**Restaurant food serving robot: a waiter figure that carries a tray**

**Who needs it**
- A rental firm that hires out robot waiters to restaurants. Units are tipped back and lifted into vans, bumped by chairs and run by untrained staff.
- Guests should see a friendly, child-high figure with a head and two arms, and take the dishes themselves.

**Volume and price**
- 100 a year.
- Cost to make: at most €4,500. Tooling for the whole product: at most €25,000.

**Carrying and driving**
- 10 kg on the firm's own tray: 450 x 350 mm over its rim, 34 mm deep. Rim 650 to 850 mm above the floor.
- 0.6 m/s, forward only, round a loop of magnetic strip 50 to 80 mm wide that the firm lays.
- Level indoor floors, steps of 6 mm at most, no sills.
- 24 V supply, to suit the firm's chargers; mean draw 45 W; 8 hours on a charge.

**Size and mass**
- At most 900 mm long, 700 mm wide, 1,350 mm high and 55 kg.

**People and spills**
- It halts by itself for people. Emergency stop from full speed, loaded: within 0.3 m.
- Empty or loaded, it doesn't fall over when pushed with 60 N at shoulder height from any side.
- A hand resting on the loaded tray's front rim with 50 N doesn't lift its back.
- IP20 from above and from the sides. A spilt drink must not run in onto the battery.

**Service**
- Battery changed, and motor electronics replaced, on site with hand tools, with arms and body left on.

**The maker**
- A small builder of special machines. Jobbing shops nearby offer casting, moulding, laminating, forging, sheet work, machining, plastics forming, printing, welding and electronics assembly.

**Design reasoning**

**A load that hangs out in front**

The tray decides most of this robot. Guests must reach it, so it sits ahead of the body, and 10 kg there wants to pull the robot onto its face. I put the tray's middle 328 mm ahead of the wheel axle and the upright that carries it 70 mm behind. Dishes, tray (0.95 kg) and its support (about 1.1 kg) then hang 398 mm ahead of the upright: 12 kg x 9.81 x 0.398 = 47 N m, or about 52 with the arms and the contact edge in front. A 50 N hand on the front rim adds 50 x 0.573 = 29 N m. So the structure is sized for 81 N m, and for 89 N m at the upright's foot when someone pushes at the shoulders instead.

The battery is the one heavy item that I can place freely. It goes on the chassis, 118 mm behind the axle.

**Standing firm and still gripping**

Two drive wheels steer by their difference in speed, which suits a strip on the floor. A magnetic sensor ahead of the axle, 25 mm off the floor, reads it; at 160 mm it is twice as wide as the widest strip, which leaves room to drift. With castors only behind them, the loaded tray would tip the robot forward over the axle. With castors at both ends and rigid drive wheels between, a 6 mm step under the front castors lifts the axle by about 3 mm, and the wheels hang in the air.

So the robot stands on six 75 mm castors, and each drive wheel is pressed down by a sprung arm. The castor swivels lie on a radius of 241 mm. A wheel swung outward then clears the inside of the skirt by about 3 mm, so I can't go wider without a wider robot. The front pair carries the overhang; the middle pair, 375 mm apart, takes a push from the side. Behind the rear pair two fixed aluminium feet hang from the chassis, 11 mm off the floor. They catch the robot when it is pushed back hard, and clear the edge of a 6 mm step by 5 mm.

The spring is a compromise: too soft and the wheels slip, too hard and the castors lose the load that keeps the robot steady. Wire of 2 mm, 24 mm outside, with 8 coils gives 1.9 N/mm. Pressed from 86 to 54 mm it gives 61 N, and 61 x 130/75 plus about 35 N from the drive's own weight puts 141 N on each wheel. Both together carry about half of the loaded robot. The arm swings 6 degrees each way, so the wheel moves 8 mm, enough for the step. Its pivot is 75 mm ahead of the axle and 54 mm high, so 0.72 of the thrust presses the wheel down as well.

For the front castors to climb 6 mm I estimate 110 N of thrust, or 4.1 N m a wheel. A 60 W, 24 V brushless motor with a 30:1 gearbox gives 4.8 N m rated and 10 at its peak. It turns the 150 mm wheel at up to 100 rpm, and 0.6 m/s needs 76. The harder moment comes when the drive wheels themselves meet the edge. From a standstill they need a friction of tan(acos(69/75)) = 0.43.

I don't hang the wheel on the gearbox's shaft. A stub axle in two 6005 bearings takes the wheel's load, and the shaft only turns it.

**Arms that don't move**

Driven shoulders would look livelier. They would also have to hold 25 N m each all day, and would drop the soup when the power fails. With the tray joining both hands they could do little, and the price has no room for them. The arms are fixed.

Each is one stainless tube, 30 x 2.5 mm, bent once at the elbow, so no joint there can work loose. At 40 N m an arm, the plain tube sees 40,000/1,372 = 29 MPa; three times that at a screw hole is still well below the yield of about 205 MPa. A 5 mm aluminium cradle bolted to both tubes carries the tray on four pads between four turned-up stops.

The tubes sit in hubs on a steel bar that runs through the chest. The bar is held in a milled aluminium yoke by one 8 mm fitted screw, which takes the whole 81 N m: 81/0.027 = 3,000 N on each wall of the bar, or about 125 MPa of bearing pressure, against the bar's yield of 355. A set screw takes out the play.

**A steel upright, so the skin can be cheap**

A load-bearing body shell would save a part, but rental knocks would then crack the structure. I use a 40 x 40 x 2 steel tube from the chassis deck to the yoke, at about 25 MPa in the worst case, or 75 at a screw hole; it yields at 235. The skin only covers it.

Injection moulds for shells this big would break the tooling budget. Laminated glass fibre is tougher, but costs hours of laying up and sanding on every robot. Vacuum-formed 3 mm ABS needs only single-sided moulds, so dome, hatches, trunk and head are made that way. It asks for shapes that leave a mould, so trunk and head are split into front and back halves. The small round covers on the arms, the ears and the neck collar are sintered in nylon: 100 or 200 a year don't pay for moulds. Brackets and plates are laser-cut and bent, again without tools of their own.

The trunk tapers downward, so it presses on a foam tape round the dome's opening as it is lowered in. A second tape closes the gap above each hatch.

**Seeing people and stopping**

A laser scanner under the chassis watches for shoes. Four infrared sensors look ahead from under the tray, and two sonars in the trunk watch the room beneath it. A contact edge, rubber on an aluminium rail, is screwed to the tray's two front stops. The scanner's inner field reaches 0.5 m ahead of the skirt, which is 0.26 m ahead of that edge. The scanner, the stop button and the contact edge each open a loop that is the only supply of the drive contactor and both motor brakes, so once it is open no software can hold the stop off. The brakes give 3 N m a wheel: 80 N on about 59 kg is 1.4 m/s². With 0.15 s of delay the robot stops in 0.09 + 0.13 = 0.22 m.

**Wiring, building and mending**

The pack is a bought 24 V, 20 Ah LiFePO4 unit: 480 Wh against 360 for 8 hours at 45 W. Motor and battery leads have deck grommets of their own, apart from the signal loom, and the motor leads have slack for the swing arms. The loom climbs the upright to the main board. That board comes out through the touch screen's window. The motor drivers sit on a panel behind a 220 x 270 mm opening in the back, under a door with four screws.

The build goes upward: chassis, castors, drives and battery, then deck and upright, then dome and trunk. The shoulder bar is pushed through the trunk, and arms, cradle and head follow. Until most of the mass is aboard, the springs lift the chassis off some castors, so it is built on blocks.

**Check against the brief**

- Size: met, 866 x 622 x 1,186 mm against 900 x 700 x 1,350. Tray rim: met, 728 mm, within 650 to 850. The stops take a pan up to 324 mm front to back, measured 20 mm above its bottom; the firm's is to be measured.
- Mass: I expect 45 to 49 kg, under 55; to be weighed.
- Payload of 10 kg: met by sum for arm tubes, bar and upright; the cradle, and the 4 mm deck under the upright, are to be load-tested.
- Speed: met, 100 rpm against 76. Following the strip: to be tested. Steps of 6 mm: to be tested; a greasy floor may not give a friction of 0.43, and then the tyres need more grip.
- 24 V supply: the pack is 24 V, but charges at 29.2 V and 5 A; the firm must be asked whether its chargers suit. Running time: met if the mean draw is 45 W, which is to be tested.
- Halting for people: to be tested. Emergency stop: 0.22 m by sum against 0.3, to be tested. Below a friction of about 0.36 the wheels slide and it gets longer, perhaps than the 0.26 m kept free ahead of the contact edge. The scanner's inner field must grow by what braking on a greasy floor shows, at the price of more halts. Below about 0.2 the stop itself exceeds 0.3 m, which calls for tyres with more grip.
- Push of 60 N: worst from the front, empty, with the rear castors turned inward. Once the springs' travel is used up, 0.13 m is left from the centre of mass to those castors: 441 N x 0.13/0.813 = 70 N, enough for a slow push, with a centre of mass that is still an estimate. It starts to rock on its springs near 25 N, the price of the wheels' grip. On castors alone a sudden 60 N would tip it: while the wheels drop 8 mm it gains about 30 N x 0.813 m x 8/155 = 1.3 J, and the last 10 N absorbs under 0.4 J. So the feet catch it, 115 mm behind those castors. To tip it over them takes 441 N x 0.23/0.813 = 125 N, and the 65 N to spare absorb the 1.3 J in another 1.4 degrees. Met by sum, to be tested.
- Hand on the tray: about the front castors, (441 x 0.21 - 98 x 0.126 - 282 x 0.202)/0.301 = 77 N lifts the back of a 45 kg robot, against 50, so met by sum if the estimated centre of mass holds.
- IP20 from above and the sides, and spills: to be tested. The base is open to the floor.
- Service: met. The battery comes out after two screws, behind a hatch held by magnets; a motor driver after the door's four and two of its own.
- Tipping back, vans and chairs: not shown. It tips onto two feet that don't roll, and has no grips. Grips must be drawn, and feet and skirt tried under its weight and knocks.
- Cost and tooling: not costed; to be worked out against €4,500 and €25,000 before release. Formed shells, sheet parts without tools and fixed arms serve them.

With sensors alone, someone who leans into the tray's path with their feet clear could be pressed with 220 N. That is why the contact edge stands 52 mm ahead of the tray's rim, and is as wide as both hands; its cost is to be worked out. The robot gives 220 N only below 0.15 m/s. From there, with 0.05 s for the brakes, it stops in 8 + 8 = 16 mm, and the edge's rubber is 48 mm deep. Braking from full speed takes 0.13 m, more than the edge can yield, so the force of its first knock is to be measured. If it is too high, a sensor at tray height must open the stop loop before contact. The scanner hangs only 11 mm off the floor, which is why sills stay forbidden.

The model that follows doesn't have the grips or the larger scanner field for greasy floors yet. These, the costing and the trials hold up its release. Next:

1. Try sudden pushes from every side, and the edge's knock at full speed.
2. Brake on grease, then choose the tyres and set the field.

design.py (build123d, millimetres) builds the pieces and their assembly, and ends with product, the parts list, where each made piece names the folder of its shop programs. Its other words: bodies: what moves as one, the first standing still; joins: how the copies of a body hold; joints: a tree, each at 0 in the pose drawn; stops: copies that meet at the end of a range; rolls: how it runs on the floor; springs: their two ends; cables: drawn only; order: each copy with the way it comes from, and how far; show: about six seconds of the product at work; along: threaded on before the wire is fixed; carries: the load of its use; yearly: how many are made in a year; spec: the ratings, loads, sizes and flows of such a product; drives: what moves each axis; tools: tool points with their payload. Part 1 of 3:

FILE: design.py
"""Tray-carrying waiter robot that follows a loop of magnetic strip, forward only, on a level floor (steps of 6 at most, no sills).
It looks along -y; the wheel axle runs along x under the middle of the dome."""

import functools
import math

from build123d import *


WALL = 3
BOND, SEAM = 0.1, 0.16  # glue line or trimming play, and the gap between two half shells
DOME_R, DOME_H, SKIRT_Z = 312, 282, 24
BLEND_R, BLEND_INSET = 30, 5
RIM_SIDE_Z, RIM_FRONT, RIM_BACK = 243, (283, 2.54), (244, 2.42)  # where the trunk enters the dome: height, and fullness
WAIST_GAP, WAIST_SQUEEZE, WAIST_SEAL_H = 1.6, 1, 4  # foam tape on the dome's rim, squeezed by a third
HATCH_W, HATCH_Z0, HATCH_Z1, HATCH_R, HATCH_GAP = 304, 54, 176, 3.5, 1.2
HATCH_SEAL, HATCH_TOP = (294, 3, 3), HATCH_Z1 - 2  # foam tape over each hatch, squeezed by a third
CHARGE_Z, CHARGE_ANGLE = 150, 45  # the charge socket, low at the rear
LEDGE_R, LEDGE_H, LIP_H, LIP_GAP = 256, 18, 8, 0.4  # cleats and rails that lie on the chassis
CLEAT_ARC, CLEAT_ANGLES, CLEAT_SCREW_R = 8, (0, 35, 145, 180, 225, 315), 271
RAIL_ARC, MAGNET_ANGLE, MAGNET_D, MAGNET_H = 40, 15, 20, 5

# Trunk: half width, depth to the front, depth to the back, fullness
SPINE_Y = 70
WAIST_Z, WAIST = 222, (147, 122, 88, 2.5)
CHEST_Z, CHEST = 825, (214, 140, 143, 2.15)
CHEST_R, CROWN, HOLLOW_EDGE, SEAM_DRAFT = 52, 5, 9, 1.5
SCOOP_Y, SCOOP_R, SCOOP_SLOPE, SMILE_Z, SMILE_R = -58, 290, 36, 843, 300
BOSS_D, BOSS_X = 70, 219
STUB_D, STUB_Z = 100, 900  # under the neck collar
PANEL_W, PANEL_Z0, PANEL_Z1, PANEL_Y, PANEL_DRAFT = 212, 608, 796, 104, 20
SCREEN_Z, SCREEN, SCREEN_CUT, SCREEN_R, SCREEN_HOLES = 732, (190, 112), (168, 94), 6, (180, 100)  # 7 inch
BUTTON_XS, BUTTON_Z, BUTTON_HOLE = {"stop": 62, "key": 0, "power": -62}, 642, 22.5  # IEC 60947-5-1 22 mm
SONAR_ZS, SONAR_HOLE, TRAY_SOCKET_Z = (450, 487), 16.5, 630  # in the front, under the tray
PANEL_FRAME, PANEL_FRAME_Z, PANEL_FRAME_T = (200, 172), 706, 2
STRIP_W, STRIP_T, STRIP_L, STRIP_Z = 20, 2, 520, 505
DOOR, DOOR_Z, DOOR_R, DOOR_LAP, DOOR_SCREW_STEP = (220, 270), 435, 12, 18, 200  # the opening in the back, and the door over it
DOOR_INSERT_D, DOOR_INSERT_KNURL, DOOR_INSERT_HEAD = 5.6, 5.8, (8, 1.5)  # the hole, the knurl at its mean size, and the head

# Neck and head
NECK_D, NECK_Z0, NECK_Z1, NECK_BORE, NECK_SPIGOT, NECK_PLAY = 108, 882, 919, 80, 88, 1
HEAD_Z, HEAD_R, HEAD_H = 1047, 144, 138
SOUND_PORT, SOUND_PORT_X = 60, 152  # opening under each ear
EAR_Z, EAR_X, EAR_TIP_D, EAR_ANGLE, EAR_WALL = 1036, 186, 52, 33, 2.4
EAR_BLEND, EAR_FOOT_D, EAR_FOOT_DROP = 30, 146, 4
EAR_RIM = 1  # the blend ends in a rim on the head
EAR_SEAT_X, GRILLE, GRILLE_HOLE = 132, ((11, 10), (18.5, 16)), 5  # radius and count of each ring of holes
VISOR_W, VISOR_Z0, VISOR_Z1, VISOR_R, VISOR_LAP = 178, 979, 1077, 14, 9
AERIAL_Y, AERIAL_HOLE = 24, 12.5
BRACKET_T, BRACKET_Z, BRACKET_X, BRACKET_Y = 2, 1100, 120, -97
SEAT, SEAT_SCREWS, PILOT_HOLE = (104, 52), (84, 32), 2.2  # under each ear both head shells are screwed to a seat on the bracket
SPEAKER_HOLES, SPEAKER_PORT = 42, 44
FACE, FACE_HOLES, FACE_Z, FACE_PLUG = (130, 70), (120, 60), 1031, (-30, -35)

# Arms: one bent tube a side under three hollow covers. Hubs on the shoulder bar take the tubes, and the cradle ties both together
ARM_X, SHOULDER_Z, FOREARM_Z, UPPER_ARM, FOREARM = 260, 813, 734, 200, 220
DROP = math.degrees(math.asin((SHOULDER_Z - FOREARM_Z) / UPPER_ARM))
ELBOW_Y = SPINE_Y - UPPER_ARM * math.cos(math.radians(DROP))
HAND_Y = ELBOW_Y - FOREARM
ROD_D, ROD_WALL = 30, 2.5
ROD_BEND, ROD_SEAT, ROD_END = 60, -20, 20  # its bend, and its ends from the middles of shoulder and hand
COVER_T, COVER_BORE, COVER_HOLE = 2, 30.6, 9
SHOULDER_R, SHOULDER_BAND, SHOULDER_NOSE, SHOULDER_MOUTH = 49, (-4, 8), 76, 19
SHOULDER_FLAT, SHOULDER_SCREW, SHOULDER_CLAMP = 37, 48, -10
ELBOW_R, ELBOW_MOUTH, ELBOW_SCREW, ELBOW_HOLE = 38, 31.6, 23, 11
HAND_R, HAND_BAND, HAND_WRIST, HAND_MOUTH, HAND_TIP, HAND_TIP_R = 33, 5, 36, 18, 66, 15
HAND_SCREW, HAND_HOLE = -18, 5  # the small hole on top lies over the screw, which comes from below
HUB_D, HUB_IN, HUB_OUT, HUB_SEAT, HUB_BORE = 55, -64, 23, -18, 30.5  # the bore takes stock tube of 30 +-0.3
HUB_PIN, HUB_PIN_D, HUB_PIN_L = -31, 8, 50  # ISO 8752
BAR_WALL, BAR_END, SOCKET_D = 3, ARM_X + HUB_SEAT - 1, 30.15  # precision tube EN 10305-1, 30 +-0.08
FIT_D, FIT_L, FIT_THREAD, FIT_REAMED, FIT_DRILL, FIT_DRILLED = 8, 50, 11, 51, 7.8, 51.5  # ISO 7379 screw in an H7 hole
BUSH_LIP, BUSH_L, BUSH_PLAY = 2, 10, 0.6  # it leaves 2 to the shoulder for the scatter of the formed trunk

# Tray and cradle
TRAY, TRAY_Y, TRAY_Z, TRAY_DEPTH, TRAY_RIM, TRAY_SLOPE, TRAY_T = (450, 350), -328, 728, 34, 11, 10, 0.8
DISH_D, DISH_X, DISH_Y = 200, 103, -350
PAD_H, CRADLE_T, CRADLE, CRADLE_BAND, LUG_W, LUG_ROOT = 3, 5, (396, 292), 48, 24, 56
TRAY_STOP_Y, TRAY_STOP_H, TRAY_STOP_R = 162, 28, 7.5  # four tongues under the rim keep the tray from sliding
CRADLE_Z = TRAY_Z - TRAY_DEPTH - PAD_H - CRADLE_T
CRADLE_R, EDGE_BREAK = 6, 0.3  # its corners, inside and outside, and the break on all its edges, where a hand takes the tray
EYE, EYE_XS, EYE_Y, EYE_HOLES, EYE_SCREW_Y = (32, 26, 13), (-171, -57, 57, 171), -469, 20, 6
JUNCTION, JUNCTION_Y, JUNCTION_HOLES = (70, 26, 16), -200, 60
CONTACT_EDGE, EDGE_XS, EDGE_Y, EDGE_LIFT = (580, 60, 24), (EYE_XS[0], EYE_XS[-1]), TRAY_Y - TRAY_STOP_Y - CRADLE_T, 18  # on the two front stops, under the tray's rim
PADS = [(x, TRAY_Y + y) for x in (-175, 175) for y in (-120, 120)]
LUG_YS, SPACER_D, SPACER_L = (ELBOW_Y - ELBOW_SCREW, HAND_Y - HAND_SCREW), 12, FOREARM_Z - ROD_D / 2 - CRADLE_Z - CRADLE_T

# Chassis
PLATE_R, PLATE_Z, PLATE_T, PLATE_SINK = 286, 90, 5, 13.5
PLATE_TOP = PLATE_Z + PLATE_T
PILLAR_D, PILLAR_L = 16, 90
PILLARS = [(s * x, y) for s in (1, -1) for x, y in ((136, -132), (85, -56), (152, 72), (152, 132))]
DECK, DECK_T, DECK_CORNER = (336, 296), 4, 16
DECK_Z = PLATE_TOP + PILLAR_L
DECK_TOP = DECK_Z + DECK_T
# It stands on castors as far out as they can swivel inside the skirt; the springs only give the wheels their grip.
# The front pair carries the overhung tray, the middle pair (375 apart) takes a push from the side.
CASTOR_RING, CASTOR_ANGLES = 241, {"front": 20, "middle": 51, "rear": 138}  # degrees from straight ahead
CASTOR_HOLES, CASTOR_R, CASTOR_TRAIL = 46, 37.5, 24
SCANNER_Y, SCANNER_D, SCANNER_Z, FAN_Z = -258, 44, 11, 18  # it hangs under the chassis and looks out under the skirt
SCANNER_FLANGE, SCANNER_FLANGE_Y, SCANNER_HOLES, FLOOR_LEAD_Z = (76, 24, 5), 12, 60, 74
REAR_FEET, REAR_FOOT_L = [(s * 40, 270) for s in (1, -1)], PLATE_Z - 11  # they end 11 off the floor, clear of a step of 6
TRACK_Y, TRACK_Z, TRACK_T, TRACK_HOLES, TRACK_FIX, TRACK_FOOT = -128, 39, 3, 90, 80, 20
TRACK, TRACK_PLUG_X, TAG, TAG_Y, TAG_PLUG_X = (160, 22, 28), -68, (110, 64, 22), 150, -30
BATTERY, BATTERY_Y, BATTERY_PLUG_X, BATTERY_PLUG_Z, HANDLE = (236, 140, 76), 118, 80, 58, (100, 36, 14)
BOX_T, BOX_PLAY, BOX_STOP_H, BOX_SCREWS = 2, 2, 25, [(s * 135, y) for s in (1, -1) for y in (96, 138)]
FOAM, FOAM_T, FOAM_Z, BOX_STOP_Y = (160, 16), 3, 62, BATTERY_Y - BATTERY[1] / 2 - 2
LATCH_W, LATCH_H, LATCH_SCREWS = 140, 40, [(s * 55, 203) for s in (1, -1)]
PLATE_GROMMET, GROMMET_HOLE = (0, -72), 30
LOOM_GROMMETS, POWER_GROMMETS = ([(x, y), (-x, y)] for x, y in ((62, -22), (104, 4)))  # in the deck: the motors' leads stay apart from the loom
DECK_GROMMETS = LOOM_GROMMETS + POWER_GROMMETS

# Wheel drives and their swing arms
WHEEL_R, WHEEL_W, WHEEL_X, WHEEL_PCD, WHEEL_PILOT, WHEEL_WEB = 75, 40, 200, 46, 32, 6
GEAR_X, GEAR_PCD, GEAR_PILOT, GEAR_SHAFT, KEY_W = 158, 70, 50, 14, 5  # 60 frame planetary gearbox, DIN 6885 key
ARM_T, ARM_W, ARM_FLOOR, ARM_NOSE, ARM_TAIL = 4, 76, 32, 15, 75
PIVOT_Y, PIVOT_Z, PIVOT_D, BUSH_D, BUSH_FLANGE, SWING = -75, 54, 10, 14, 1.7, 6
PIVOT_X = GEAR_X + ARM_T - ARM_W / 2
HANGER_W, HANGER_L, HANGER_EYE, HANGER_HOLES = 64, 40, 13, (22, 22)
SPRING_X, SPRING_Y, SPRING_D, SPRING_WIRE, SPRING_COILS, SPRING_FREE = 135, 55, 24, 2, 8, 86
SPRING_Z = ARM_FLOOR + ARM_T
GUIDE_D, STEM_D, BUFFER_H, GUIDE_TOP = 16, 8, 5, 128
BEARING_BORE, BEARING_D, BEARING_W, BEARING_X = 25, 47, 12, 172  # two 6005-2RS a wheel
AXLE_PRESS, BUSH_PRESS = 0.01, 0.04  # k5 in the bearings; the bushes are sold s7
HOUSING_FLANGE, HOUSING_D, HOUSING_BORE, HOUSING_LIP = (84, 10), 58, 42, 3
AXLE_FLANGE, AXLE_END, PILOT_PLAY = (58, 8), 168, 0.06
WEB_X = WHEEL_X + WHEEL_W / 2 - 10

# Spine
SPINE, SPINE_WALL, FOOT, FOOT_HOLES, END_T = 40, 2, 110, 80, 8
YOKE, YOKE_Z, YOKE_BOLTS, YOKE_PIN, YOKE_CLAMP = (96, 80, 60), 785, 60, -36, 36
POST_D, POST_WALL, FLANGE, FLANGE_R, FLANGE_T = 25, 2, (48, 78), 22, 5
SPINE_Z0, SPINE_Z1 = DECK_TOP + END_T, YOKE_Z - END_T
TIE_ZS = (450, 515, 575)
DRIVE_PANEL, DRIVE_PANEL_T, DRIVE_PANEL_Z, DRIVE_PANEL_SCREWS = (214, 136), 4, 373, [(0, 348), (0, 422)]  # on the spine's back, behind the service door
POST_Z0, POST_Z1 = YOKE_Z + YOKE[2] + FLANGE_T, BRACKET_Z - BRACKET_T - END_T

# Electrics: place (x, y; on the drive panel across and up, as seen from behind), body, and the step between two screws each way
UNITS = {
    "Motor driver": ([(-70, 380), (70, 380)], (70, 84, 35), (0, 96)),
    "Terminal block": ([(0, 320)], (70, 22, 16), (84, 0)),
    "Contactor": ([(0, 385)], (36, 36, 40), (50, 0)),
    "Fuse holder": ([(-195, 110)], (40, 20, 22), (52, 0)),
    "Logic fuse holder": ([(0, -200)], (40, 20, 22), (52, 0)),
    "Charge guard": ([(195, 110)], (40, 24, 22), (52, 0)),
    "Breaker": ([(0, -225)], (40, 24, 42), (72, 0)),
    "Voice module": ([(68, SPINE_Y)], (60, 44, 20), (72, 0)),
    "Radio module": ([(-68, SPINE_Y)], (60, 36, 16), (72, 0)),
}
IN_HEAD, IN_TRUNK = ("Voice module", "Radio module"), ("Motor driver", "Terminal block", "Contactor")
UNIT_FOOT, BUS_SOCKET, MOTOR_SOCKET, MOTOR_SOCKET_AT = 3, (10, 8, 7), (14, 8, 12), (16, 22)
BOARD_T, BOARD_R, BOARD, BOARD_HOLES, STANDOFF = 1.6, 3, (160, 70), (150, 60), 10
CARRIER, CARRIER_T, CARRIER_SCREWS, PLUGGED = (170, 80), 2, 50, 5  # on the spine's back, behind the screen
# The main board's sockets: middle of the mouth, on the board's edge; its y points down. Only sockets with the same pin-out take the same plug
PLUGS = {"driver right": (-62.5, 35), "scanner": (-45, 35), "stop": (-31.5, 35), "key": (-22.5, 35), "screen": (-11, 35), "tray": (6.5, 35), "power": (22.5, 35), "charger": (31.5, 35), "supply": (39.5, 35), "coil": (49.5, 35),
         "driver left": (63, 35), "sonar": (80, 16), "face": (80, 0), "voice": (80, -16), "track": (-80, 16), "tag": (-80, 0), "radio": (-80, -16)}

PITCH = {3: 0.5, 4: 0.7, 5: 0.8, 6: 1, 8: 1.25}
CLEAR = {3: 3.4, 4: 4.5, 5: 5.5, 6: 6.6, 8: 9}
CLINCH_HOLE = {3: 4.2, 4: 5.4}
UP = (Align.CENTER, Align.CENTER, Align.MIN)
DOWN = (Align.CENTER, Align.CENTER, Align.MAX)
sin, cos, tan = (lambda a, f=f: f(math.radians(a)) for f in (math.sin, math.cos, math.tan))


def corners(w, h, at=(0, 0)):
    """The corners of a hole pattern; two of them if one side is 0."""
    return sorted({(at[0] + a * w / 2, at[1] + b * h / 2) for a in (-1, 1) for b in (-1, 1)})


def ring(d, count, start=45):
    return [(d / 2 * cos(start + k * 360 / count), d / 2 * sin(start + k * 360 / count)) for k in range(count)]


def unit_screws(name):
    places, _, steps = UNITS[name]
    return [p for at in places for p in corners(*steps, at)]


def swung(y, z, angle):
    """Height of a point of the swing arm when the wheel has risen by angle."""
    return PIVOT_Z + (y - PIVOT_Y) * sin(angle) + (z - PIVOT_Z) * cos(angle)


BUMP_Z = PIVOT_Z + (PLATE_Z - swung(SPRING_Y + GUIDE_D / 2 - 1, PIVOT_Z, SWING)) / cos(SWING)
DROOP_Z = PIVOT_Z + (PLATE_TOP - swung(SPRING_Y + GUIDE_D / 2 - 1, PIVOT_Z, -SWING)) / cos(SWING)


def revolved(points):
    """A turned body from its half section (r, z)."""
    with BuildPart() as body:
        with BuildSketch(Plane.XZ):
            Polygon(*points, align=None)
        revolve(axis=Axis.Z)
    return body.part


def sleeve(outside, bore, length, z=0):
    return revolved([(bore / 2, z), (outside / 2, z), (outside / 2, z + length), (bore / 2, z + length)])


def tapped(d, depth):
    """The room of a blind tapped hole that goes down from z = 0."""
    core, end = (d - PITCH[d]) / 2, -depth - 2 * PITCH[d]
    return revolved([(0, 0), (d / 2, 0), (d / 2, -depth), (core, -depth), (core, end), (0, end - 0.6 * core)])


def bent(plane, line, t, radius=None):
    """Section of bent sheet with square bends, of inside radius t if none is given; the metal lies left of the line."""
    points, radius = [Vector(p) for p in line], radius or t
    lefts = [Vector(0, 0, 1).cross((b - a).normalized()) * t for a, b in zip(points, points[1:])]
    others = [points[0] + lefts[0], *(p + a + b for p, a, b in zip(points[1:], lefts, lefts[1:])), points[-1] + lefts[-1]]
    with BuildSketch(plane) as section:
        Polygon(*[(p.X, p.Y) for p in points + others[::-1]], align=None)
        for p, q, a, b in zip(points[1:], others[1:], lefts, lefts[1:]):
            inside, outside = (q, p) if a.cross(b).Z > 0 else (p, q)
            fillet(section.vertices().sort_by_distance(outside)[0], radius + t)
            fillet(section.vertices().sort_by_distance(inside)[0], radius)
    return section.sketch


# ---------------------------------------------------------------- shells

def half_oval(half_width, depth, fullness, z=0, y=0):
    """Half of a full oval, from +x round to -x; a negative depth goes to the front."""
    turns = [k * 180 / 16 for k in range(17)]
    reach = [(abs(cos(t)) ** fullness + abs(sin(t)) ** fullness) ** (-1 / fullness) for t in turns]
    lean = abs(depth) * tan(SEAM_DRAFT)
    points = [Vector((half_width - lean * r * sin(t)) * r * cos(t), y + depth * r * sin(t), z) for t, r in zip(turns, reach)]
    ways = [Vector(-lean, way * depth, 0) * math.pi / 16 for way in (1, -1)]
    return Edge.make_spline(points, ways, parameters=list(range(17)), scale=False)


def trunk_row(z):
    return [a + (b - a) * (z - WAIST_Z) / (CHEST_Z - WAIST_Z) for a, b in zip(WAIST, CHEST)]


def waist_oval(grow, z=0):
    """The trunk's outline where it enters the dome, which is highest in front."""
    half, front, back = trunk_row(RIM_SIDE_Z)[0], trunk_row(RIM_FRONT[0])[1], trunk_row(RIM_BACK[0])[2]
    return Face(Wire([half_oval(half + grow, depth, fullness, z, SPINE_Y) for depth, fullness in ((-front - grow, RIM_FRONT[1]), (back + grow, RIM_BACK[1]))]))


@functools.cache
def spheroid(r, h, z0, z1):
    with BuildPart() as body:
        with BuildSketch(Plane.XZ):
            Ellipse(r, h)
            with Locations((0, z0)):
                Rectangle(r + 1, z1 - z0, align=Align.MIN, mode=Mode.INTERSECT)
        revolve(axis=Axis.Z)
    return body.part


def on_spheroid(r, h, z):
    """The place on a spheroid's +y side at height z, with its z axis pointing outward."""
    y = r * math.sqrt(1 - (z / h) ** 2)
    return Plane((0, y, z), x_dir=(1, 0, 0), z_dir=(0, y / r**2, z / h**2)).location


def on_chest(z):
    """The place in the middle of the trunk's front at height z, with its z axis pointing outward."""
    return Plane((0, -trunk_row(z)[1], z), x_dir=(1, 0, 0), z_dir=(0, WAIST_Z - CHEST_Z, WAIST[1] - CHEST[1])).location


CHEST_HOLES = [*[(on_chest(z), SONAR_HOLE) for z in SONAR_ZS], (on_chest(TRAY_SOCKET_Z), BUTTON_HOLE)]
BUTTONS = [(x, BUTTON_Z) for x in BUTTON_XS.values()]
CHARGE_AT = Rot(0, 0, -CHARGE_ANGLE) * on_spheroid(DOME_R, DOME_H, CHARGE_Z)
AERIAL_AT = on_spheroid(HEAD_R, HEAD_H, HEAD_H * math.sqrt(1 - (AERIAL_Y / HEAD_R) ** 2))


@functools.cache
def dome_body(inset, z0):
    """The dome with the blend that rises to the trunk."""
    collar = Solid.make_loft([waist_oval(-BLEND_INSET - inset - lean, z).outer_wire() for z, lean in ((210, -2), (320, 3))], True)
    with BuildPart() as body:
        add(spheroid(DOME_R - inset, DOME_H - inset, z0, DOME_H - inset - 0.2))
        add(collar)
        fillet([e for e in body.edges() if 215 < e.bounding_box().min.Z < DOME_H - 10 and e.bounding_box().size.X > WAIST[0]], BLEND_R + inset)
    return body.part


def make_dome():
    outer, inner, waist = dome_body(0, SKIRT_Z), dome_body(WALL, SKIRT_Z - 1), waist_oval(WAIST_GAP)
    with BuildPart() as dome:
        add(outer)
        add(inner, mode=Mode.SUBTRACT)
        extrude(waist, amount=2 * DOME_H, dir=(0, 0, 1), mode=Mode.SUBTRACT)
        with BuildSketch(Plane.XZ):
            with Locations((0, (HATCH_Z0 + HATCH_Z1) / 2)):
                RectangleRounded(HATCH_W, HATCH_Z1 - HATCH_Z0, HATCH_R)
        extrude(amount=DOME_R + 10, both=True, mode=Mode.SUBTRACT)
        with Locations(CHARGE_AT):
            Cylinder(BUTTON_HOLE / 2, 20, mode=Mode.SUBTRACT)
    return dome.part


def make_hatch():
    """Two magnets hold it on the chassis. A thumb on its upper edge (20 to 35 N) tips the lower edge out to be gripped."""
    outer, inner = (spheroid(DOME_R - inset, DOME_H - inset, 0, WAIST_Z) for inset in (0, WALL))
    with BuildPart() as hatch:
        with BuildSketch(Plane.XZ):
            with Locations((0, HATCH_TOP)):
                Rectangle(HATCH_W - 2 * HATCH_GAP, HATCH_TOP - HATCH_Z0 - HATCH_GAP, align=(Align.CENTER, Align.MAX))
        extrude(amount=DOME_R + 10)
        add(outer, mode=Mode.INTERSECT)
        add(inner, mode=Mode.SUBTRACT)
    return hatch.part


def dome_r(z, inset=0):
    return (DOME_R - inset) * math.sqrt(1 - (z / (DOME_H - inset)) ** 2)


def make_hatch_seal():
    """It sticks on the hatch's upper edge, and leads what is spilt on over the hatch."""
    length, width, thick = HATCH_SEAL
    with BuildPart() as seal:
        add(sleeve(2 * dome_r(HATCH_Z1), 2 * (dome_r(HATCH_Z1) - width), thick, HATCH_TOP))
        Box(length, DOME_R, DOME_H, align=(Align.CENTER, Align.MAX, Align.MIN), mode=Mode.INTERSECT)
    return seal.part


def make_waist_seal():
    """Foam tape that sticks on the dome's rim. The tapered trunk presses it as it is lowered in, and lifts out again dry."""
    dome, rim = dome_body(0, SKIRT_Z), waist_oval(WAIST_GAP).outer_wire()
    trunk = Solid.make_loft([Wire([half_oval(half - WAIST_SQUEEZE, side * (depth - WAIST_SQUEEZE), fullness, z, SPINE_Y) for side, depth in ((-1, front), (1, back))])
                             for z in (WAIST_Z, DOME_H + 10) for half, front, back, fullness in [trunk_row(z)]], True)
    tops = [max((p for p, _ in dome.find_intersection_points(Axis(rim @ (k / 64), (0, 0, 1)))), key=lambda p: p.Z) for k in range(64)]
    feet = [p - Vector(0, 0, WAIST_SEAL_H) for p in tops]
    inner_feet, inner_tops = ([trunk.closest_points(p)[0] for p in row] for row in (feet, tops))
    rails = [Edge.make_spline(row, periodic=True, parameters=list(range(65))) for row in (tops, feet, inner_feet, inner_tops)]
    with BuildPart() as tape:
        add(Solid(Shell([Face.make_surface_from_curves(a, b) for a, b in zip(rails, rails[1:] + rails[:1])])))
    return tape.part


def ledge(arc):
    """A block bonded inside the dome; it lies on the chassis, and its lip goes round the chassis' edge."""
    inside = [(dome_r(PLATE_TOP + z, WALL) - BOND, z) for z in (-LIP_H, (LEDGE_H - LIP_H) / 2, LEDGE_H)]
    lip = PLATE_R + LIP_GAP
    with BuildPart() as block:
        with BuildSketch(Plane.XZ.rotated((0, 0, -arc / 2))):
            with BuildLine():
                ThreePointArc(*inside)
                Polyline(inside[2], (LEDGE_R, LEDGE_H), (LEDGE_R, 1.5), (LEDGE_R + 4, 0), (lip, 0), (lip, 2 - LIP_H), (lip + 2, -LIP_H), inside[0])
            make_face()
        revolve(axis=Axis.Z, revolution_arc=arc)
    return block.part


def make_dome_cleat():
    block = ledge(CLEAT_ARC)
    with BuildPart() as cleat:
        add(block)
        with Locations((CLEAT_SCREW_R, 0, 0)):
            Cylinder(3, 12, align=UP, mode=Mode.SUBTRACT)  # for an M5 heat-set insert
    return cleat.part


MAGNETS = [(CLEAT_SCREW_R * cos(a), CLEAT_SCREW_R * sin(a)) for a in (-MAGNET_ANGLE, MAGNET_ANGLE)]


def make_hatch_rail():
    block = ledge(RAIL_ARC)
    with BuildPart() as rail:
        add(block)
        with Locations(*MAGNETS):
            Cylinder(MAGNET_D / 2 + 0.15, MAGNET_H, align=UP, mode=Mode.SUBTRACT)
    return rail.part


@functools.cache
def scoop(inset):
    """The crescent in front of the neck: what lies above a smile and before a sloping collar."""
    with BuildPart() as room:
        with Locations(Location((0, -110, SMILE_Z + SMILE_R), (3, 0, 0))):
            Cylinder(SMILE_R + inset, 210, rotation=(90, 0, 90))
        with Locations((0, SCOOP_Y + SCOOP_R, CHEST_Z + CHEST_R - 70 - inset / cos(SCOOP_SLOPE))):
            Cone(SCOOP_R + 70 / tan(SCOOP_SLOPE), SCOOP_R - 30 / tan(SCOOP_SLOPE), 100, align=UP, mode=Mode.SUBTRACT)
    return room.part


@functools.cache
def panel_recess(inset):
    """The flat that takes screen and buttons in the back."""
    grow, depth = inset * tan(45 - PANEL_DRAFT / 2), 60
    with BuildPart() as room:
        for rise in (0, depth):
            with BuildSketch(Plane.XZ.offset(inset - PANEL_Y - rise)):
                with Locations((0, (PANEL_Z0 + PANEL_Z1) / 2)):
                    more = grow + rise * tan(PANEL_DRAFT)
                    RectangleRounded(PANEL_W + 2 * more, PANEL_Z1 - PANEL_Z0 + 2 * more, 12 + more)
        loft(ruled=True)
        fillet(room.edges().group_by(Axis.Y)[0], 4 + inset)
    return room.part


def trunk_section(side, past, half, depth, fullness, z):
    edge = half_oval(half, side * (depth + past), fullness, z, -side * past)
    return Wire([edge, Edge.make_line(edge @ 1, edge @ 0)])


@functools.cache
def trunk_rim(side, inset, past):
    """The sections that round the chest off toward its top."""
    r, depth = CHEST_R - inset, CHEST[1 if side < 0 else 2]
    return [trunk_section(side, past, CHEST[0] - CHEST_R + r * cos(a), depth - CHEST_R + r * cos(a), CHEST[3], CHEST_Z + r * sin(a)) for a in range(-4, 87, 15)]


@functools.cache
def trunk_taper(side, inset=0, beyond=0, past=0):
    """Half of the trunk from the waist up to the chest's rim."""
    low = trunk_row(WAIST_Z - beyond)
    waist = trunk_section(side, past, low[0] - inset, low[1 if side < 0 else 2] - inset, low[3], WAIST_Z - beyond)
    return Solid.make_loft([waist, trunk_rim(side, inset, past)[0]], True)


def door_screws(inset=0):
    """The places of the door's screws, so far under the skin of the trunk's back, with their z axes pointing outward."""
    def hit(body, line):
        return max(body.find_intersection_points(line), key=lambda found: found[0].Y)

    spots = [hit(trunk_taper(1), Axis((x, 0, z), (0, 1, 0))) for x, z in corners(DOOR[0] + DOOR_LAP, DOOR_SCREW_STEP, (0, DOOR_Z))]
    return [Plane(hit(trunk_taper(1, inset), Axis(point, out))[0], z_dir=out).location for point, out in spots]


@functools.cache
def trunk_body(side, inset=0, beyond=0, past=0):
    """Half of the trunk with its shoulder bosses and neck stub; it runs on by beyond at its open ends, and by past over the seam."""
    rim = trunk_rim(side, inset, past)
    crown = trunk_section(side, past, STUB_D / 2 - 10, STUB_D / 2 - 10, 2, CHEST_Z + CHEST_R - inset + CROWN)
    hollow = scoop(inset) if side < 0 else panel_recess(inset)
    with BuildPart() as stubs:
        with Locations((0, 0, SHOULDER_Z)):
            Cylinder(BOSS_D / 2 - inset, 2 * (BOSS_X + beyond), rotation=(0, 90, 0))
        with Locations((0, 0, STUB_Z + beyond)):
            Cylinder(STUB_D / 2 - inset, 40 + beyond, align=DOWN)
        with Locations((0, side * (100 - past), SHOULDER_Z)):
            Box(600, 200, 400, mode=Mode.INTERSECT)
    with BuildPart() as body:
        add([trunk_taper(side, inset, beyond, past), Solid.make_loft(rim), Solid.make_loft([rim[-1], crown], True)])
        add(hollow, mode=Mode.SUBTRACT)
        fillet(body.edges(Select.NEW), HOLLOW_EDGE - inset)
        add(stubs.part)
    return body.part


def trunk_half(side):  # the trunk has a bonded seam down each side
    outer, inner = trunk_body(side), trunk_body(side, WALL, 1, 0.2)
    with BuildPart() as half:
        add(outer)
        add(inner, mode=Mode.SUBTRACT)
        split(bisect_by=Plane.XZ.offset(-side * SEAM / 2), keep=Keep.TOP if side < 0 else Keep.BOTTOM)
    return half.part


def make_trunk_front():
    half = trunk_half(-1)
    with BuildPart() as front:
        add(half)
        for place, d in CHEST_HOLES:
            with Locations(place):
                Cylinder(d / 2, 20, mode=Mode.SUBTRACT)
    return front.part


def make_trunk_back():
    half, screws = trunk_half(1), door_screws()
    with BuildPart() as back:
        add(half)
        with BuildSketch(Plane.XZ.offset(-PANEL_Y)):  # screen and buttons
            with Locations((0, SCREEN_Z)):
                RectangleRounded(*SCREEN_CUT, SCREEN_R)
            with Locations(*corners(*SCREEN_HOLES, (0, SCREEN_Z))):
                Circle(CLEAR[4] / 2)
            with Locations(*BUTTONS):
                Circle(BUTTON_HOLE / 2)
        extrude(amount=2 * WALL, both=True, mode=Mode.SUBTRACT)
        with BuildSketch(Plane.XZ):  # the opening behind the service door
            with Locations((0, DOOR_Z)):
                RectangleRounded(*DOOR, DOOR_R)
        extrude(amount=-CHEST[2], mode=Mode.SUBTRACT)
        with Locations(*screws):
            Cylinder(DOOR_INSERT_D / 2, 4 * WALL, mode=Mode.SUBTRACT)
    return back.part


def make_service_door():
    """Four screws hold it over the opening in the back. Drivers, contactor and terminal block face it, and a hand passes above them to the sonars' nuts"""
    outer, inner, screws = trunk_taper(1, -BOND - WALL), trunk_taper(1, -BOND), door_screws()
    with BuildPart() as door:
        with BuildSketch(Plane.XZ.offset(-SPINE / 2)):
            with Locations((0, DOOR_Z)):
                Rectangle(*[side + 2 * DOOR_LAP for side in DOOR])
        extrude(amount=-CHEST[2])
        add(outer, mode=Mode.INTERSECT)
        add(inner, mode=Mode.SUBTRACT)
        with Locations(*screws):
            Cylinder(CLEAR[4] / 2, 4 * WALL, mode=Mode.SUBTRACT)
    return door.part


def make_panel_frame():
    """It backs the control panel and takes the screen's screws from outside; the buttons' nuts hold it. The origin is in the middle of the screen"""
    with BuildPart() as frame:
        with BuildSketch():
            with Locations((0, PANEL_FRAME_Z - SCREEN_Z)):
                RectangleRounded(*PANEL_FRAME, 10)
            RectangleRounded(*SCREEN_CUT, SCREEN_R, mode=Mode.SUBTRACT)
            for d, places in ((CLINCH_HOLE[4], corners(*SCREEN_HOLES)), (BUTTON_HOLE, [(x, z - SCREEN_Z) for x, z in BUTTONS])):
                with Locations(*places):
                    Circle(d / 2, mode=Mode.SUBTRACT)
        extrude(amount=PANEL_FRAME_T)
    return frame.part


def make_seam_strip():
    with BuildPart() as strip:
        with BuildSketch():
            RectangleRounded(STRIP_L, STRIP_W, 3)
        extrude(amount=STRIP_T)
    return strip.part


def make_neck_collar():
    top, stub = NECK_Z1 - NECK_PLAY - NECK_Z0, STUB_Z + BOND - NECK_Z0
    return revolved([(STUB_D / 2 + 1, 0), (NECK_D / 2, 0), (NECK_D / 2, top), (NECK_SPIGOT / 2, top), (NECK_SPIGOT / 2, top + 5), (NECK_SPIGOT / 2 - 1, top + 6), (NECK_BORE / 2, top + 6),
                     (NECK_BORE / 2, stub), (STUB_D / 2 + 0.4, stub), (STUB_D / 2 + 0.4, 1)])


@functools.cache
def head_ball(inset):
    return spheroid(HEAD_R - inset, HEAD_H - inset, -HEAD_H, HEAD_H)


def on_head(s, y, z):
    """The place on that side of the head, from its centre, with its z axis pointing outward."""
    x = s * math.sqrt(HEAD_R**2 * (1 - (z / HEAD_H) ** 2) - y**2)
    return Plane((x, y, z), z_dir=(x / HEAD_R**2, y / HEAD_R**2, z / HEAD_H**2)).location


def shell_screws(side):
    """The screws of the front (-1) or the back (1) of the head."""
    return [on_head(s, y, z) for s in (1, -1) for y, z in corners(0, SEAT_SCREWS[1], (side * SEAT_SCREWS[0] / 2, EAR_Z - HEAD_Z))]


def head_half(side):  # the head has a seam over the crown
    outer, inner = head_ball(0), head_ball(WALL)
    with BuildPart() as half:
        with Locations((0, side * (HEAD_R + SEAM / 2), NECK_Z1 + BOND - HEAD_Z)):
            Box(3 * HEAD_R, 2 * HEAD_R, 3 * HEAD_H, align=UP)
        add(outer, rotation=(0, 0, -side * 90), mode=Mode.INTERSECT)
        add(inner, rotation=(0, 0, -side * 90), mode=Mode.SUBTRACT)
        with Locations(*[(way * SOUND_PORT_X, 0, EAR_Z - HEAD_Z) for way in (1, -1)]):
            Cylinder(SOUND_PORT / 2, SOUND_PORT, rotation=(90, 0, 0), mode=Mode.SUBTRACT)
        with Locations(*shell_screws(side)):
            Cylinder(CLEAR[3] / 2, 4 * WALL, mode=Mode.SUBTRACT)
    return half.part


VISOR_MID = (VISOR_Z0 + VISOR_Z1) / 2 - HEAD_Z


def make_head_front():
    half = head_half(-1)
    with BuildPart() as front:
        add(half)
        with BuildSketch(Plane.XZ):
            with Locations((0, VISOR_MID)):
                RectangleRounded(VISOR_W, VISOR_Z1 - VISOR_Z0, VISOR_R)
        extrude(amount=2 * HEAD_R, mode=Mode.SUBTRACT)
    return front.part


def make_head_back():
    half = head_half(1)
    with BuildPart() as back:
        add(half)
        with Locations(AERIAL_AT):
            Cylinder(AERIAL_HOLE / 2, 20, mode=Mode.SUBTRACT)
    return back.part


def make_visor():
    outer, inner = head_ball(WALL + BOND), head_ball(2 * WALL + BOND)
    with BuildPart() as visor:
        with BuildSketch(Plane.XZ):
            with Locations((0, VISOR_MID)):
                Rectangle(VISOR_W + 2 * VISOR_LAP, VISOR_Z1 - VISOR_Z0 + 2 * VISOR_LAP)
        extrude(amount=2 * HEAD_R)
        add(outer, mode=Mode.INTERSECT)
        add(inner, mode=Mode.SUBTRACT)
    return visor.part


def make_head_band():  # bonded in the front half; the back half slips over it
    outer = head_ball(WALL + BOND)
    with BuildPart() as band:
        with BuildSketch(Plane.XZ):
            with Locations((0, 45)):
                Rectangle(2 * HEAD_R, HEAD_H, align=(Align.CENTER, Align.MIN))
            Ellipse(HEAD_R - 2 * WALL, HEAD_H - 2 * WALL, mode=Mode.SUBTRACT)
        extrude(amount=9, both=True)
        add(outer, rotation=(0, 0, -90), mode=Mode.INTERSECT)
    return band.part


def make_ear():
    """The tip lies on z = 0 and the cone opens upward, toward the head; y is up on the robot."""
    tip, high, boss = EAR_TIP_D / 2, 80, EAR_X - BRACKET_X
    inner = tip - EAR_WALL / cos(EAR_ANGLE)
    head, skin = (head_ball(-BOND - rim).moved(Location((0, HEAD_Z - EAR_Z, EAR_X), (-90, 0, 0)) * Rot(0, 0, 90)) for rim in (0, EAR_RIM))
    with BuildPart() as ear:
        Cone(tip, tip + high * tan(EAR_ANGLE), high, align=UP)
        fillet(ear.edges().sort_by(Axis.Z)[0], 2)
        add(skin)
        fillet(ear.edges(Select.NEW), EAR_BLEND)
        with Locations((0, -EAR_FOOT_DROP, 0)):
            Cylinder(EAR_FOOT_D / 2, high, align=UP, mode=Mode.INTERSECT)
        with Locations((0, 0, EAR_WALL)):
            Cone(inner + EAR_WALL * tan(EAR_ANGLE), inner + high * tan(EAR_ANGLE), high - EAR_WALL, align=UP, mode=Mode.SUBTRACT)
        add(head, mode=Mode.SUBTRACT)
        Cylinder(6.5, boss, align=UP)  # screw boss and sound holes
        add(revolved([(0, 0), (4, 0), (4, EAR_X - EAR_SEAT_X), (CLEAR[4] / 2, EAR_X - EAR_SEAT_X), (CLEAR[4] / 2, boss), (0, boss)]), mode=Mode.SUBTRACT)
        for radius, count in GRILLE:
            with PolarLocations(radius, count):
                Cylinder(GRILLE_HOLE / 2, EAR_WALL, align=UP, mode=Mode.SUBTRACT)
    return ear.part


def make_ear_seat():
    """It fills the room between a leg of the bracket and the head's shells. The origin is the head's centre"""
    inside, ear = head_ball(WALL + BOND), EAR_Z - HEAD_Z
    with BuildPart() as seat:
        with BuildSketch(Plane.YZ.offset(BRACKET_X)):
            with Locations((0, ear)):
                RectangleRounded(*SEAT, 8)
                Circle(SPEAKER_PORT / 2, mode=Mode.SUBTRACT)
            with Locations(*corners(SPEAKER_HOLES, SPEAKER_HOLES, (0, ear))):
                Circle(PILOT_HOLE / 2, mode=Mode.SUBTRACT)
        extrude(amount=HEAD_R - BRACKET_X)
        add(inside, rotation=(0, 0, 90), mode=Mode.INTERSECT)
        with Locations(*[on_head(1, y, z) for y, z in corners(*SEAT_SCREWS, (0, ear))]):
            Cylinder(PILOT_HOLE / 2, 30, align=DOWN, mode=Mode.SUBTRACT)
    return seat.part


MODULE_SCREWS = [(x, y - SPINE_Y) for name in IN_HEAD for x, y in unit_screws(name)]


def make_head_bracket():
    t, ear, face, low = BRACKET_T, EAR_Z - BRACKET_Z, FACE_Z - BRACKET_Z, EAR_Z - BRACKET_Z - 32
    sides = bent(Plane.XZ, [(BRACKET_X, low), (BRACKET_X, 0), (-BRACKET_X, 0), (-BRACKET_X, low)], t)
    front = bent(Plane.YZ, [(-30, 0), (BRACKET_Y, 0), (BRACKET_Y, face - FACE[1] / 2 - 2)], t)
    with BuildPart() as bracket:
        extrude(sides, amount=30, both=True)
        extrude(front, amount=FACE[0] / 2 + 3, both=True)
        with BuildSketch(Plane.XY):
            with Locations((0, 30)):
                RectangleRounded(60, 28, 8)
        extrude(amount=-t)
        with Locations(*corners(0, YOKE_BOLTS)):
            Cylinder(CLEAR[8] / 2, 4 * t, mode=Mode.SUBTRACT)
        with Locations(*MODULE_SCREWS):
            Cylinder(CLINCH_HOLE[4] / 2, 4 * t, mode=Mode.SUBTRACT)
        with BuildSketch(Plane.YZ):
            with Locations((0, ear)):
                Circle(SPEAKER_PORT / 2)
                Rectangle(SPEAKER_PORT, 16, mode=Mode.SUBTRACT)
                Circle(CLINCH_HOLE[4] / 2)
            with Locations(*corners(SPEAKER_HOLES, SPEAKER_HOLES, (0, ear))):
                Circle(CLEAR[3] / 2)
        extrude(amount=BRACKET_X, both=True, mode=Mode.SUBTRACT)
        with BuildSketch(Plane.XZ.offset(-BRACKET_Y - t)):
            with Locations(*corners(*FACE_HOLES, (0, face))):
                Circle(CLINCH_HOLE[3] / 2)
            with Locations((0, face)):
                RectangleRounded(90, 44, 8)
        extrude(amount=t, mode=Mode.SUBTRACT)
    return bracket.part


def bare_board(size, holes):
    with BuildPart() as board:
        with BuildSketch():
            RectangleRounded(*size, BOARD_R)
            with Locations(*corners(*holes)):
                Circle(1.6, mode=Mode.SUBTRACT)
        extrude(amount=BOARD_T)
    return board.part


def make_main_board():  # its screws and plugs face the screen's window
    return bare_board(BOARD, BOARD_HOLES)


def make_board_carrier():
    with BuildPart() as carrier:
        with BuildSketch():
            RectangleRounded(*CARRIER, 5)
            for d, places in ((CLINCH_HOLE[3], corners(*BOARD_HOLES)), (CLEAR[4], corners(0, CARRIER_SCREWS))):
                with Locations(*places):
                    Circle(d / 2, mode=Mode.SUBTRACT)
        extrude(amount=CARRIER_T)
    return carrier.part


def make_face_board():
    return bare_board(FACE, FACE_HOLES)


# ---------------------------------------------------------------- arms: z runs along the tube toward the hand, y is up

FORE_AXIS = Location((0, 0, UPPER_ARM), (-DROP, 0, 0))  # the elbow and forearm as the shoulder sees them
BEND_REACH = ROD_BEND * tan(DROP / 2)
ROD_RUNS = (UPPER_ARM - ROD_SEAT - BEND_REACH, FOREARM + ROD_END - BEND_REACH)


def make_arm_tube():
    with BuildPart() as tube:
        with BuildLine() as path:
            FilletPolyline((0, 0, ROD_SEAT), FORE_AXIS.position, (FORE_AXIS * Pos(0, 0, FOREARM + ROD_END)).position, radius=ROD_BEND)
        with BuildSketch(Plane.XY.offset(ROD_SEAT)):
            Circle(ROD_D / 2)
            Circle(ROD_D / 2 - ROD_WALL, mode=Mode.SUBTRACT)
        sweep(path=path.wire())
        chamfer(tube.edges().filter_by(GeomType.CIRCLE).group_by(Axis.Z)[0].sort_by(SortBy.RADIUS)[-1], 0.5)
        with Locations((0, 0, SHOULDER_SCREW)):
            Cylinder(2, ROD_D, rotation=(-90, 0, 0), align=UP, mode=Mode.SUBTRACT)  # M4, for the shoulder cover
        for z, d in ((ELBOW_SCREW, CLEAR[6]), (FOREARM + HAND_SCREW, 6)):  # the cradle's bolt, and M6 through both walls
            with Locations(FORE_AXIS * Pos(0, 0, z)):
                Cylinder(d / 2, 2 * ROD_D, rotation=(90, 0, 0), mode=Mode.SUBTRACT)
    return tube.part


def make_shoulder_hub():
    """Here z runs outward along the bar, and x along the arm's tube. A set screw from above presses the tube onto the floor of its bore"""
    r, bore = HUB_D / 2, SOCKET_D / 2
    blank = revolved([(0, HUB_SEAT), (bore, HUB_SEAT), (bore, HUB_IN + 0.8), (bore + 0.8, HUB_IN), (r - 1, HUB_IN), (r, HUB_IN + 1), (r, HUB_OUT - 1), (r - 1, HUB_OUT), (0, HUB_OUT)])
    with BuildPart() as hub:
        add(blank)
        with Locations((ROD_SEAT, 0, 0)):
            Cylinder(HUB_BORE / 2, HUB_D, rotation=(0, 90, 0), align=UP, mode=Mode.SUBTRACT)
        for place, d in (((0, 0, HUB_PIN), HUB_PIN_D), ((SHOULDER_CLAMP, 0, 0), 8)):  # the pin's hole, and M8 in both walls, so that it serves either side
            with Locations(place):
                Cylinder(d / 2, 2 * HUB_D, rotation=(90, 0, 0), mode=Mode.SUBTRACT)
    return hub.part


def flank(r, less, reach):
    """Radius of the arc that leaves a band of radius r smoothly, and has come down to less after reach."""
    return (reach**2 + (r - less) ** 2) / (2 * (r - less))


def on_flank(r, radius, reach):
    return r - radius + math.sqrt(radius**2 - reach**2)


def shoulder_egg(inset, end):
    """The egg up to z = end, with its flat toward the trunk."""
    (back, front), r = SHOULDER_BAND, SHOULDER_R - inset
    mouth = on_flank(r, flank(SHOULDER_R, SHOULDER_MOUTH, SHOULDER_NOSE - front) - inset, end - front)
    with BuildPart() as egg:
        with BuildSketch(Plane.XZ):
            with BuildLine():
                RadiusArc((0, back - r), (r, back), -r)
                Line((r, back), (r, front))
                TangentArc((r, front), (mouth, end), tangent=(0, 1))
                Polyline((mouth, end), (0, end), (0, back - r))
            make_face()
        revolve(axis=Axis.Z)
        with Locations((inset - SHOULDER_FLAT - 10, 0, 0)):
            Box(20, 4 * r, 4 * r, mode=Mode.SUBTRACT)
    return egg.part

def make_shoulder_cover():
    """It serves either side; the holes that come to lie below drain it."""
    outer, inner, seat = shoulder_egg(0, SHOULDER_NOSE), shoulder_egg(COVER_T, SHOULDER_NOSE - 10), COVER_BORE / 2 + COVER_T
    with BuildPart() as room:  # the hollow leaves a sleeve round the tube, and a boss round each screw
        add(inner)
        with Locations((0, 0, SHOULDER_SCREW - COVER_HOLE)):
            Cylinder(seat, SHOULDER_NOSE, align=UP, mode=Mode.SUBTRACT)
        with Locations((0, 0, SHOULDER_SCREW)):
            Cylinder(COVER_HOLE / 2 + 2, 2 * SHOULDER_R, rotation=(90, 0, 0), mode=Mode.SUBTRACT)
    with BuildPart() as cover:
        add(outer)
        add(room.part, mode=Mode.SUBTRACT)
        Cylinder(COVER_BORE / 2, SHOULDER_NOSE, align=UP, mode=Mode.SUBTRACT)
        Cylinder((HUB_D + BUSH_PLAY) / 2, SHOULDER_R, rotation=(0, -90, 0), align=UP, mode=Mode.SUBTRACT)
        with Locations((0, 0, SHOULDER_CLAMP)):
            Cylinder(COVER_HOLE / 2, 3 * SHOULDER_R, rotation=(90, 0, 0), mode=Mode.SUBTRACT)
        with Locations(*[Location((0, way * SHOULDER_R, SHOULDER_SCREW), (-way * 90, 0, 0)) for way in (1, -1)]):
            CounterBoreHole(CLEAR[4] / 2, COVER_HOLE / 2, SHOULDER_R - seat, depth=SHOULDER_R)
    return cover.part


def make_elbow_cover():
    """It lies on the tube; its two mouths have room below, so that it slides along the tube and round the bend."""
    with BuildPart() as cover:
        Sphere(ELBOW_R, rotation=(0, 90, 0))
        Sphere(ELBOW_R - COVER_T, rotation=(0, 90, 0), mode=Mode.SUBTRACT)
        for turn, align in ((0, UP), (DROP, DOWN)):
            with Locations(Rot(turn, 0, 0) * Pos(0, BOND - (ELBOW_MOUTH - ROD_D) / 2, 0)):
                Cylinder(ELBOW_MOUTH / 2, 2 * ELBOW_R, align=align, mode=Mode.SUBTRACT)
        with Locations((0, 0, ELBOW_SCREW)):
            for d, turn in ((ELBOW_HOLE, -90), (SPACER_D + 0.5, 90)):
                Cylinder(d / 2, 2 * ELBOW_R, rotation=(turn, 0, 0), align=UP, mode=Mode.SUBTRACT)
    return cover.part


HAND_FLANK = flank(HAND_R, HAND_TIP_R, HAND_TIP - HAND_TIP_R - HAND_BAND) + HAND_TIP_R


def hand_egg(inset, wrist):
    """The egg from z = -wrist to its tip."""
    r, tip, centre = HAND_R - inset, HAND_TIP_R - inset, HAND_TIP - HAND_TIP_R
    mouth = on_flank(r, flank(HAND_R, HAND_MOUTH, HAND_WRIST - HAND_BAND) - inset, wrist - HAND_BAND)
    blend = Vector(0, centre) + Vector(HAND_FLANK - HAND_R, centre - HAND_BAND).normalized() * tip
    with BuildPart() as egg:
        with BuildSketch(Plane.XZ):
            with BuildLine():
                TangentArc((r, -HAND_BAND), (mouth, -wrist), tangent=(0, -1))
                Line((r, -HAND_BAND), (r, HAND_BAND))
                RadiusArc((r, HAND_BAND), blend, inset - HAND_FLANK)
                RadiusArc(blend, (0, centre + tip), -tip)
                Polyline((0, centre + tip), (0, -wrist), (mouth, -wrist))
            make_face()
        revolve(axis=Axis.Z)
    return egg.part


def make_hand_cover():
    outer, inner = hand_egg(0, HAND_WRIST), hand_egg(COVER_T, HAND_WRIST - 10)
    with BuildPart() as cover:
        add(outer)
        add(inner, mode=Mode.SUBTRACT)
        add(sleeve(COVER_BORE + 2 * COVER_T, ROD_D - 2 * ROD_WALL, ROD_END + HAND_WRIST, COVER_T - HAND_WRIST))  # round the tube, with a stop for its end
        with Locations((0, 0, ROD_END)):
            Cylinder(COVER_BORE / 2, ROD_END + HAND_WRIST, align=DOWN, mode=Mode.SUBTRACT)
        with Locations((0, COVER_BORE / 2 + 2 * COVER_T, HAND_SCREW)):
            Cylinder(SPACER_D / 2 + 0.25, 2 * HAND_R, rotation=(90, 0, 0), align=UP, mode=Mode.SUBTRACT)  # the cradle's spacer keeps it on
        with Locations((0, 0, HAND_SCREW)):
            Cylinder(HAND_HOLE / 2, HAND_R, rotation=(-90, 0, 0), align=UP, mode=Mode.SUBTRACT)
    return cover.part


def make_shoulder_bar():
    with BuildPart() as bar:
        Cylinder(ROD_D / 2, 2 * BAR_END, rotation=(0, 90, 0))
        Cylinder(ROD_D / 2 - BAR_WALL, 2 * BAR_END, rotation=(0, 90, 0), mode=Mode.SUBTRACT)
        with Locations((YOKE_PIN, 0, 0)):
            Cylinder(FIT_D / 2, 2 * ROD_D, mode=Mode.SUBTRACT)
        with Locations(*corners(2 * (ARM_X + HUB_PIN), 0)):
            Cylinder(HUB_PIN_D / 2, 2 * ROD_D, rotation=(DROP, 0, 0), mode=Mode.SUBTRACT)
    return bar.part


def make_shoulder_bush():
    """It is bonded in the trunk's boss, and slides on the hub."""
    bore, plug, end = (HUB_D + BUSH_PLAY) / 2, (BOSS_D - BUSH_PLAY) / 2 - WALL, BUSH_LIP + BUSH_L
    return revolved([(bore + 0.5, 0), (BOSS_D / 2 - 1, 0), (BOSS_D / 2, 1), (BOSS_D / 2, BUSH_LIP), (plug, BUSH_LIP), (plug, end - 1), (plug - 1, end), (bore, end), (bore, 0.5)])


def make_cradle_spacer():
    return sleeve(SPACER_D, CLEAR[6], SPACER_L)


EYE_SCREWS = [p for x in EYE_XS for p in corners(EYE_HOLES, 0, (x, EYE_Y + EYE_SCREW_Y))]
CRADLE_SCREWS = EYE_SCREWS + corners(EYE_HOLES, 0, (0, TRAY_Y + EYE_SCREW_Y)) + corners(JUNCTION_HOLES, 0, (0, JUNCTION_Y))


CRADLE_LUGS = [(s * ARM_X, y) for s in (1, -1) for y in LUG_YS]
STOP_ROOTS = [(x, TRAY_Y + way * (TRAY_STOP_Y - TRAY_STOP_R)) for x, way in zip(EYE_XS, (-1, 1, 1, -1))]  # where each stop's bend begins


def make_cradle():
    window, tongue, reach = (CRADLE[0] - 3 * CRADLE_BAND) / 2, TRAY_STOP_Y + CRADLE_T, ARM_X - CRADLE[0] / 2
    front_stop = bent(Plane.YZ, [(TRAY_Y - tongue, TRAY_STOP_H), (TRAY_Y - tongue, 0), (TRAY_Y - tongue + CRADLE_BAND, 0)], CRADLE_T, TRAY_STOP_R)
    rear_stop = bent(Plane.YZ, [(TRAY_Y + tongue - CRADLE_BAND, 0), (TRAY_Y + tongue, 0), (TRAY_Y + tongue, TRAY_STOP_H)], CRADLE_T, TRAY_STOP_R)
    stops = [extrude(section, amount=LUG_W / 2, both=True).moved(Pos(x, 0, 0)) for x, section in zip(EYE_XS, (front_stop, rear_stop, rear_stop, front_stop))]
    with BuildPart() as cradle:
        with BuildSketch() as plate:
            with Locations((0, TRAY_Y)):
                RectangleRounded(*CRADLE, CRADLE_R)
            for x, y in STOP_ROOTS:
                with Locations((x, (y + TRAY_Y) / 2)):
                    Rectangle(LUG_W, abs(y - TRAY_Y))
            for side in (1, -1):
                root, end = Vector(side * (CRADLE[0] - CRADLE_BAND) / 2, TRAY_Y + (CRADLE[1] - CRADLE_BAND) / 2), Vector(side * ARM_X, LUG_YS[0])
                SlotCenterPoint((root + end) / 2, end, LUG_W)
                with Locations((side * (ARM_X + CRADLE[0] / 2) / 2, LUG_YS[1])):
                    Trapezoid(LUG_ROOT, reach, math.degrees(math.atan2(2 * reach, LUG_ROOT - LUG_W)), rotation=-side * 90)
                with Locations((side * ARM_X, LUG_YS[1])):
                    Circle(LUG_W / 2)
            roots = [v for v in plate.vertices() if all(abs(p) < side / 2 + BOND for p, side in zip((v.X, v.Y - TRAY_Y), CRADLE))]
            fillet([v for v in roots if all(e.geom_type == GeomType.LINE for e in plate.edges() if e.distance_to(v) < BOND)], CRADLE_R)
            with Locations(*corners(window + CRADLE_BAND, 0, (0, TRAY_Y))):
                RectangleRounded(window, CRADLE[1] - 2 * CRADLE_BAND, 15, mode=Mode.SUBTRACT)
        extrude(amount=CRADLE_T)
        add(stops)
        fillet(cradle.edges().filter_by(Axis.Y).group_by(Axis.Z)[-1], CRADLE_R)
        with Locations(*[(x, EDGE_Y + CRADLE_T / 2, EDGE_LIFT) for x in EDGE_XS]):
            Cylinder(CLEAR[4] / 2, 2 * CRADLE_T, rotation=(90, 0, 0), mode=Mode.SUBTRACT)  # for the contact edge, drilled after bending
        for d, places in ((CLEAR[3], CRADLE_SCREWS), (CLEAR[6], CRADLE_LUGS), (10, [(0, TRAY_Y - EYE_SCREW_Y)])):
            with Locations(*places):
                Cylinder(d / 2, CRADLE_T, align=UP, mode=Mode.SUBTRACT)
    return cradle.part


# ---------------------------------------------------------------- spine

SPINE_TAPS = [z - SPINE_Z0 for _, z in DRIVE_PANEL_SCREWS + corners(0, CARRIER_SCREWS, (0, SCREEN_Z))]
PANEL_UNIT_SCREWS = [p for name in IN_TRUNK for p in unit_screws(name)]
DRIVE_PANEL_TAPS = [(x, z - DRIVE_PANEL_Z) for x, z in PANEL_UNIT_SCREWS]  # M5


def make_spine():
    with BuildPart() as tube:
        with BuildSketch():
            RectangleRounded(SPINE, SPINE, 2 * SPINE_WALL)
            RectangleRounded(SPINE - 2 * SPINE_WALL, SPINE - 2 * SPINE_WALL, SPINE_WALL, mode=Mode.SUBTRACT)
        extrude(amount=SPINE_Z1 - SPINE_Z0)
        with Locations(*[(0, 0, z) for z in SPINE_TAPS]):
            Cylinder(2, SPINE, rotation=(-90, 0, 0), align=UP, mode=Mode.SUBTRACT)  # M4, for the drive panel and the board's carrier
    return tube.part


def make_drive_panel():
    """It carries both drivers, the contactor and the terminal block, with their screws toward the service door."""
    with BuildPart() as panel:
        with BuildSketch():
            RectangleRounded(*DRIVE_PANEL, 8)
            for d, places in ((5, DRIVE_PANEL_TAPS), (CLEAR[4], [(x, z - DRIVE_PANEL_Z) for x, z in DRIVE_PANEL_SCREWS])):
                with Locations(*places):
                    Circle(d / 2, mode=Mode.SUBTRACT)
        extrude(amount=DRIVE_PANEL_T)
    return panel.part


def end_plate(size, r, thick, d, holes):
    with BuildPart() as plate:
        with BuildSketch():
            RectangleRounded(*size, r)
            Circle(6, mode=Mode.SUBTRACT)  # vents the tube
            with Locations(*holes):
                Circle(d / 2, mode=Mode.SUBTRACT)
        extrude(amount=thick)
    return plate.part


def make_spine_foot():
    return end_plate((FOOT, FOOT), 10, END_T, 8, corners(FOOT_HOLES, FOOT_HOLES))  # four M8


def make_tube_cap():  # on the spine and on the neck post; the neck collar passes over it
    return end_plate(FLANGE, FLANGE_R, END_T, 8, corners(0, YOKE_BOLTS))  # two M8


def make_neck_flange():
    return end_plate(FLANGE, FLANGE_R, FLANGE_T, CLEAR[8], corners(0, YOKE_BOLTS))


def make_neck_post():
    return sleeve(POST_D, POST_D - 2 * POST_WALL, POST_Z1 - POST_Z0)


def make_yoke():
    """One fitted screw keeps the shoulder bar from turning, and a set screw takes out its play."""
    bore, r, half = SHOULDER_Z - YOKE_Z, SOCKET_D / 2, YOKE[0] / 2
    seat = revolved([(0, -half), (r, -half), (r, half - 0.8), (r + 0.8, half), (0, half)])
    with BuildPart() as yoke:
        Box(*YOKE, align=UP)
        with Locations((0, 0, bore)):
            add(seat, rotation=(0, 90, 0), mode=Mode.SUBTRACT)
        with Locations(*corners(0, YOKE_BOLTS)):
            Cylinder(CLEAR[8] / 2, YOKE[2], align=UP, mode=Mode.SUBTRACT)
        with Locations((YOKE_PIN, 0, YOKE[2])):
            for d, depth in ((FIT_D, FIT_REAMED), (FIT_DRILL, FIT_DRILLED), (6, YOKE[2])):  # reamed for the shank, and M6 beyond
                Cylinder(d / 2, depth, align=DOWN, mode=Mode.SUBTRACT)
        with Locations((YOKE_CLAMP, 0, bore)):
            Cylinder(4, YOKE[2], align=UP, mode=Mode.SUBTRACT)  # M8
    return yoke.part


# ---------------------------------------------------------------- chassis

HANGER_SCREWS = [p for s in (1, -1) for p in corners(*HANGER_HOLES, (s * PIVOT_X, PIVOT_Y))]
CASTORS = [(s * CASTOR_RING * sin(a), -CASTOR_RING * cos(a)) for s in (1, -1) for a in CASTOR_ANGLES.values()]
SCANNER_SCREWS = corners(SCANNER_HOLES, 0, (0, SCANNER_Y + SCANNER_FLANGE_Y))
CASTOR_SCREWS = [p for at in CASTORS for p in corners(CASTOR_HOLES, CASTOR_HOLES, at)]
TRACK_SCREWS = [p for y in (TRACK_Y, TAG_Y) for p in corners(TRACK_FIX, 0, (0, y + TRACK_FOOT))]
CLEAT_SCREWS = [(CLEAT_SCREW_R * cos(a), CLEAT_SCREW_R * sin(a)) for a in CLEAT_ANGLES]
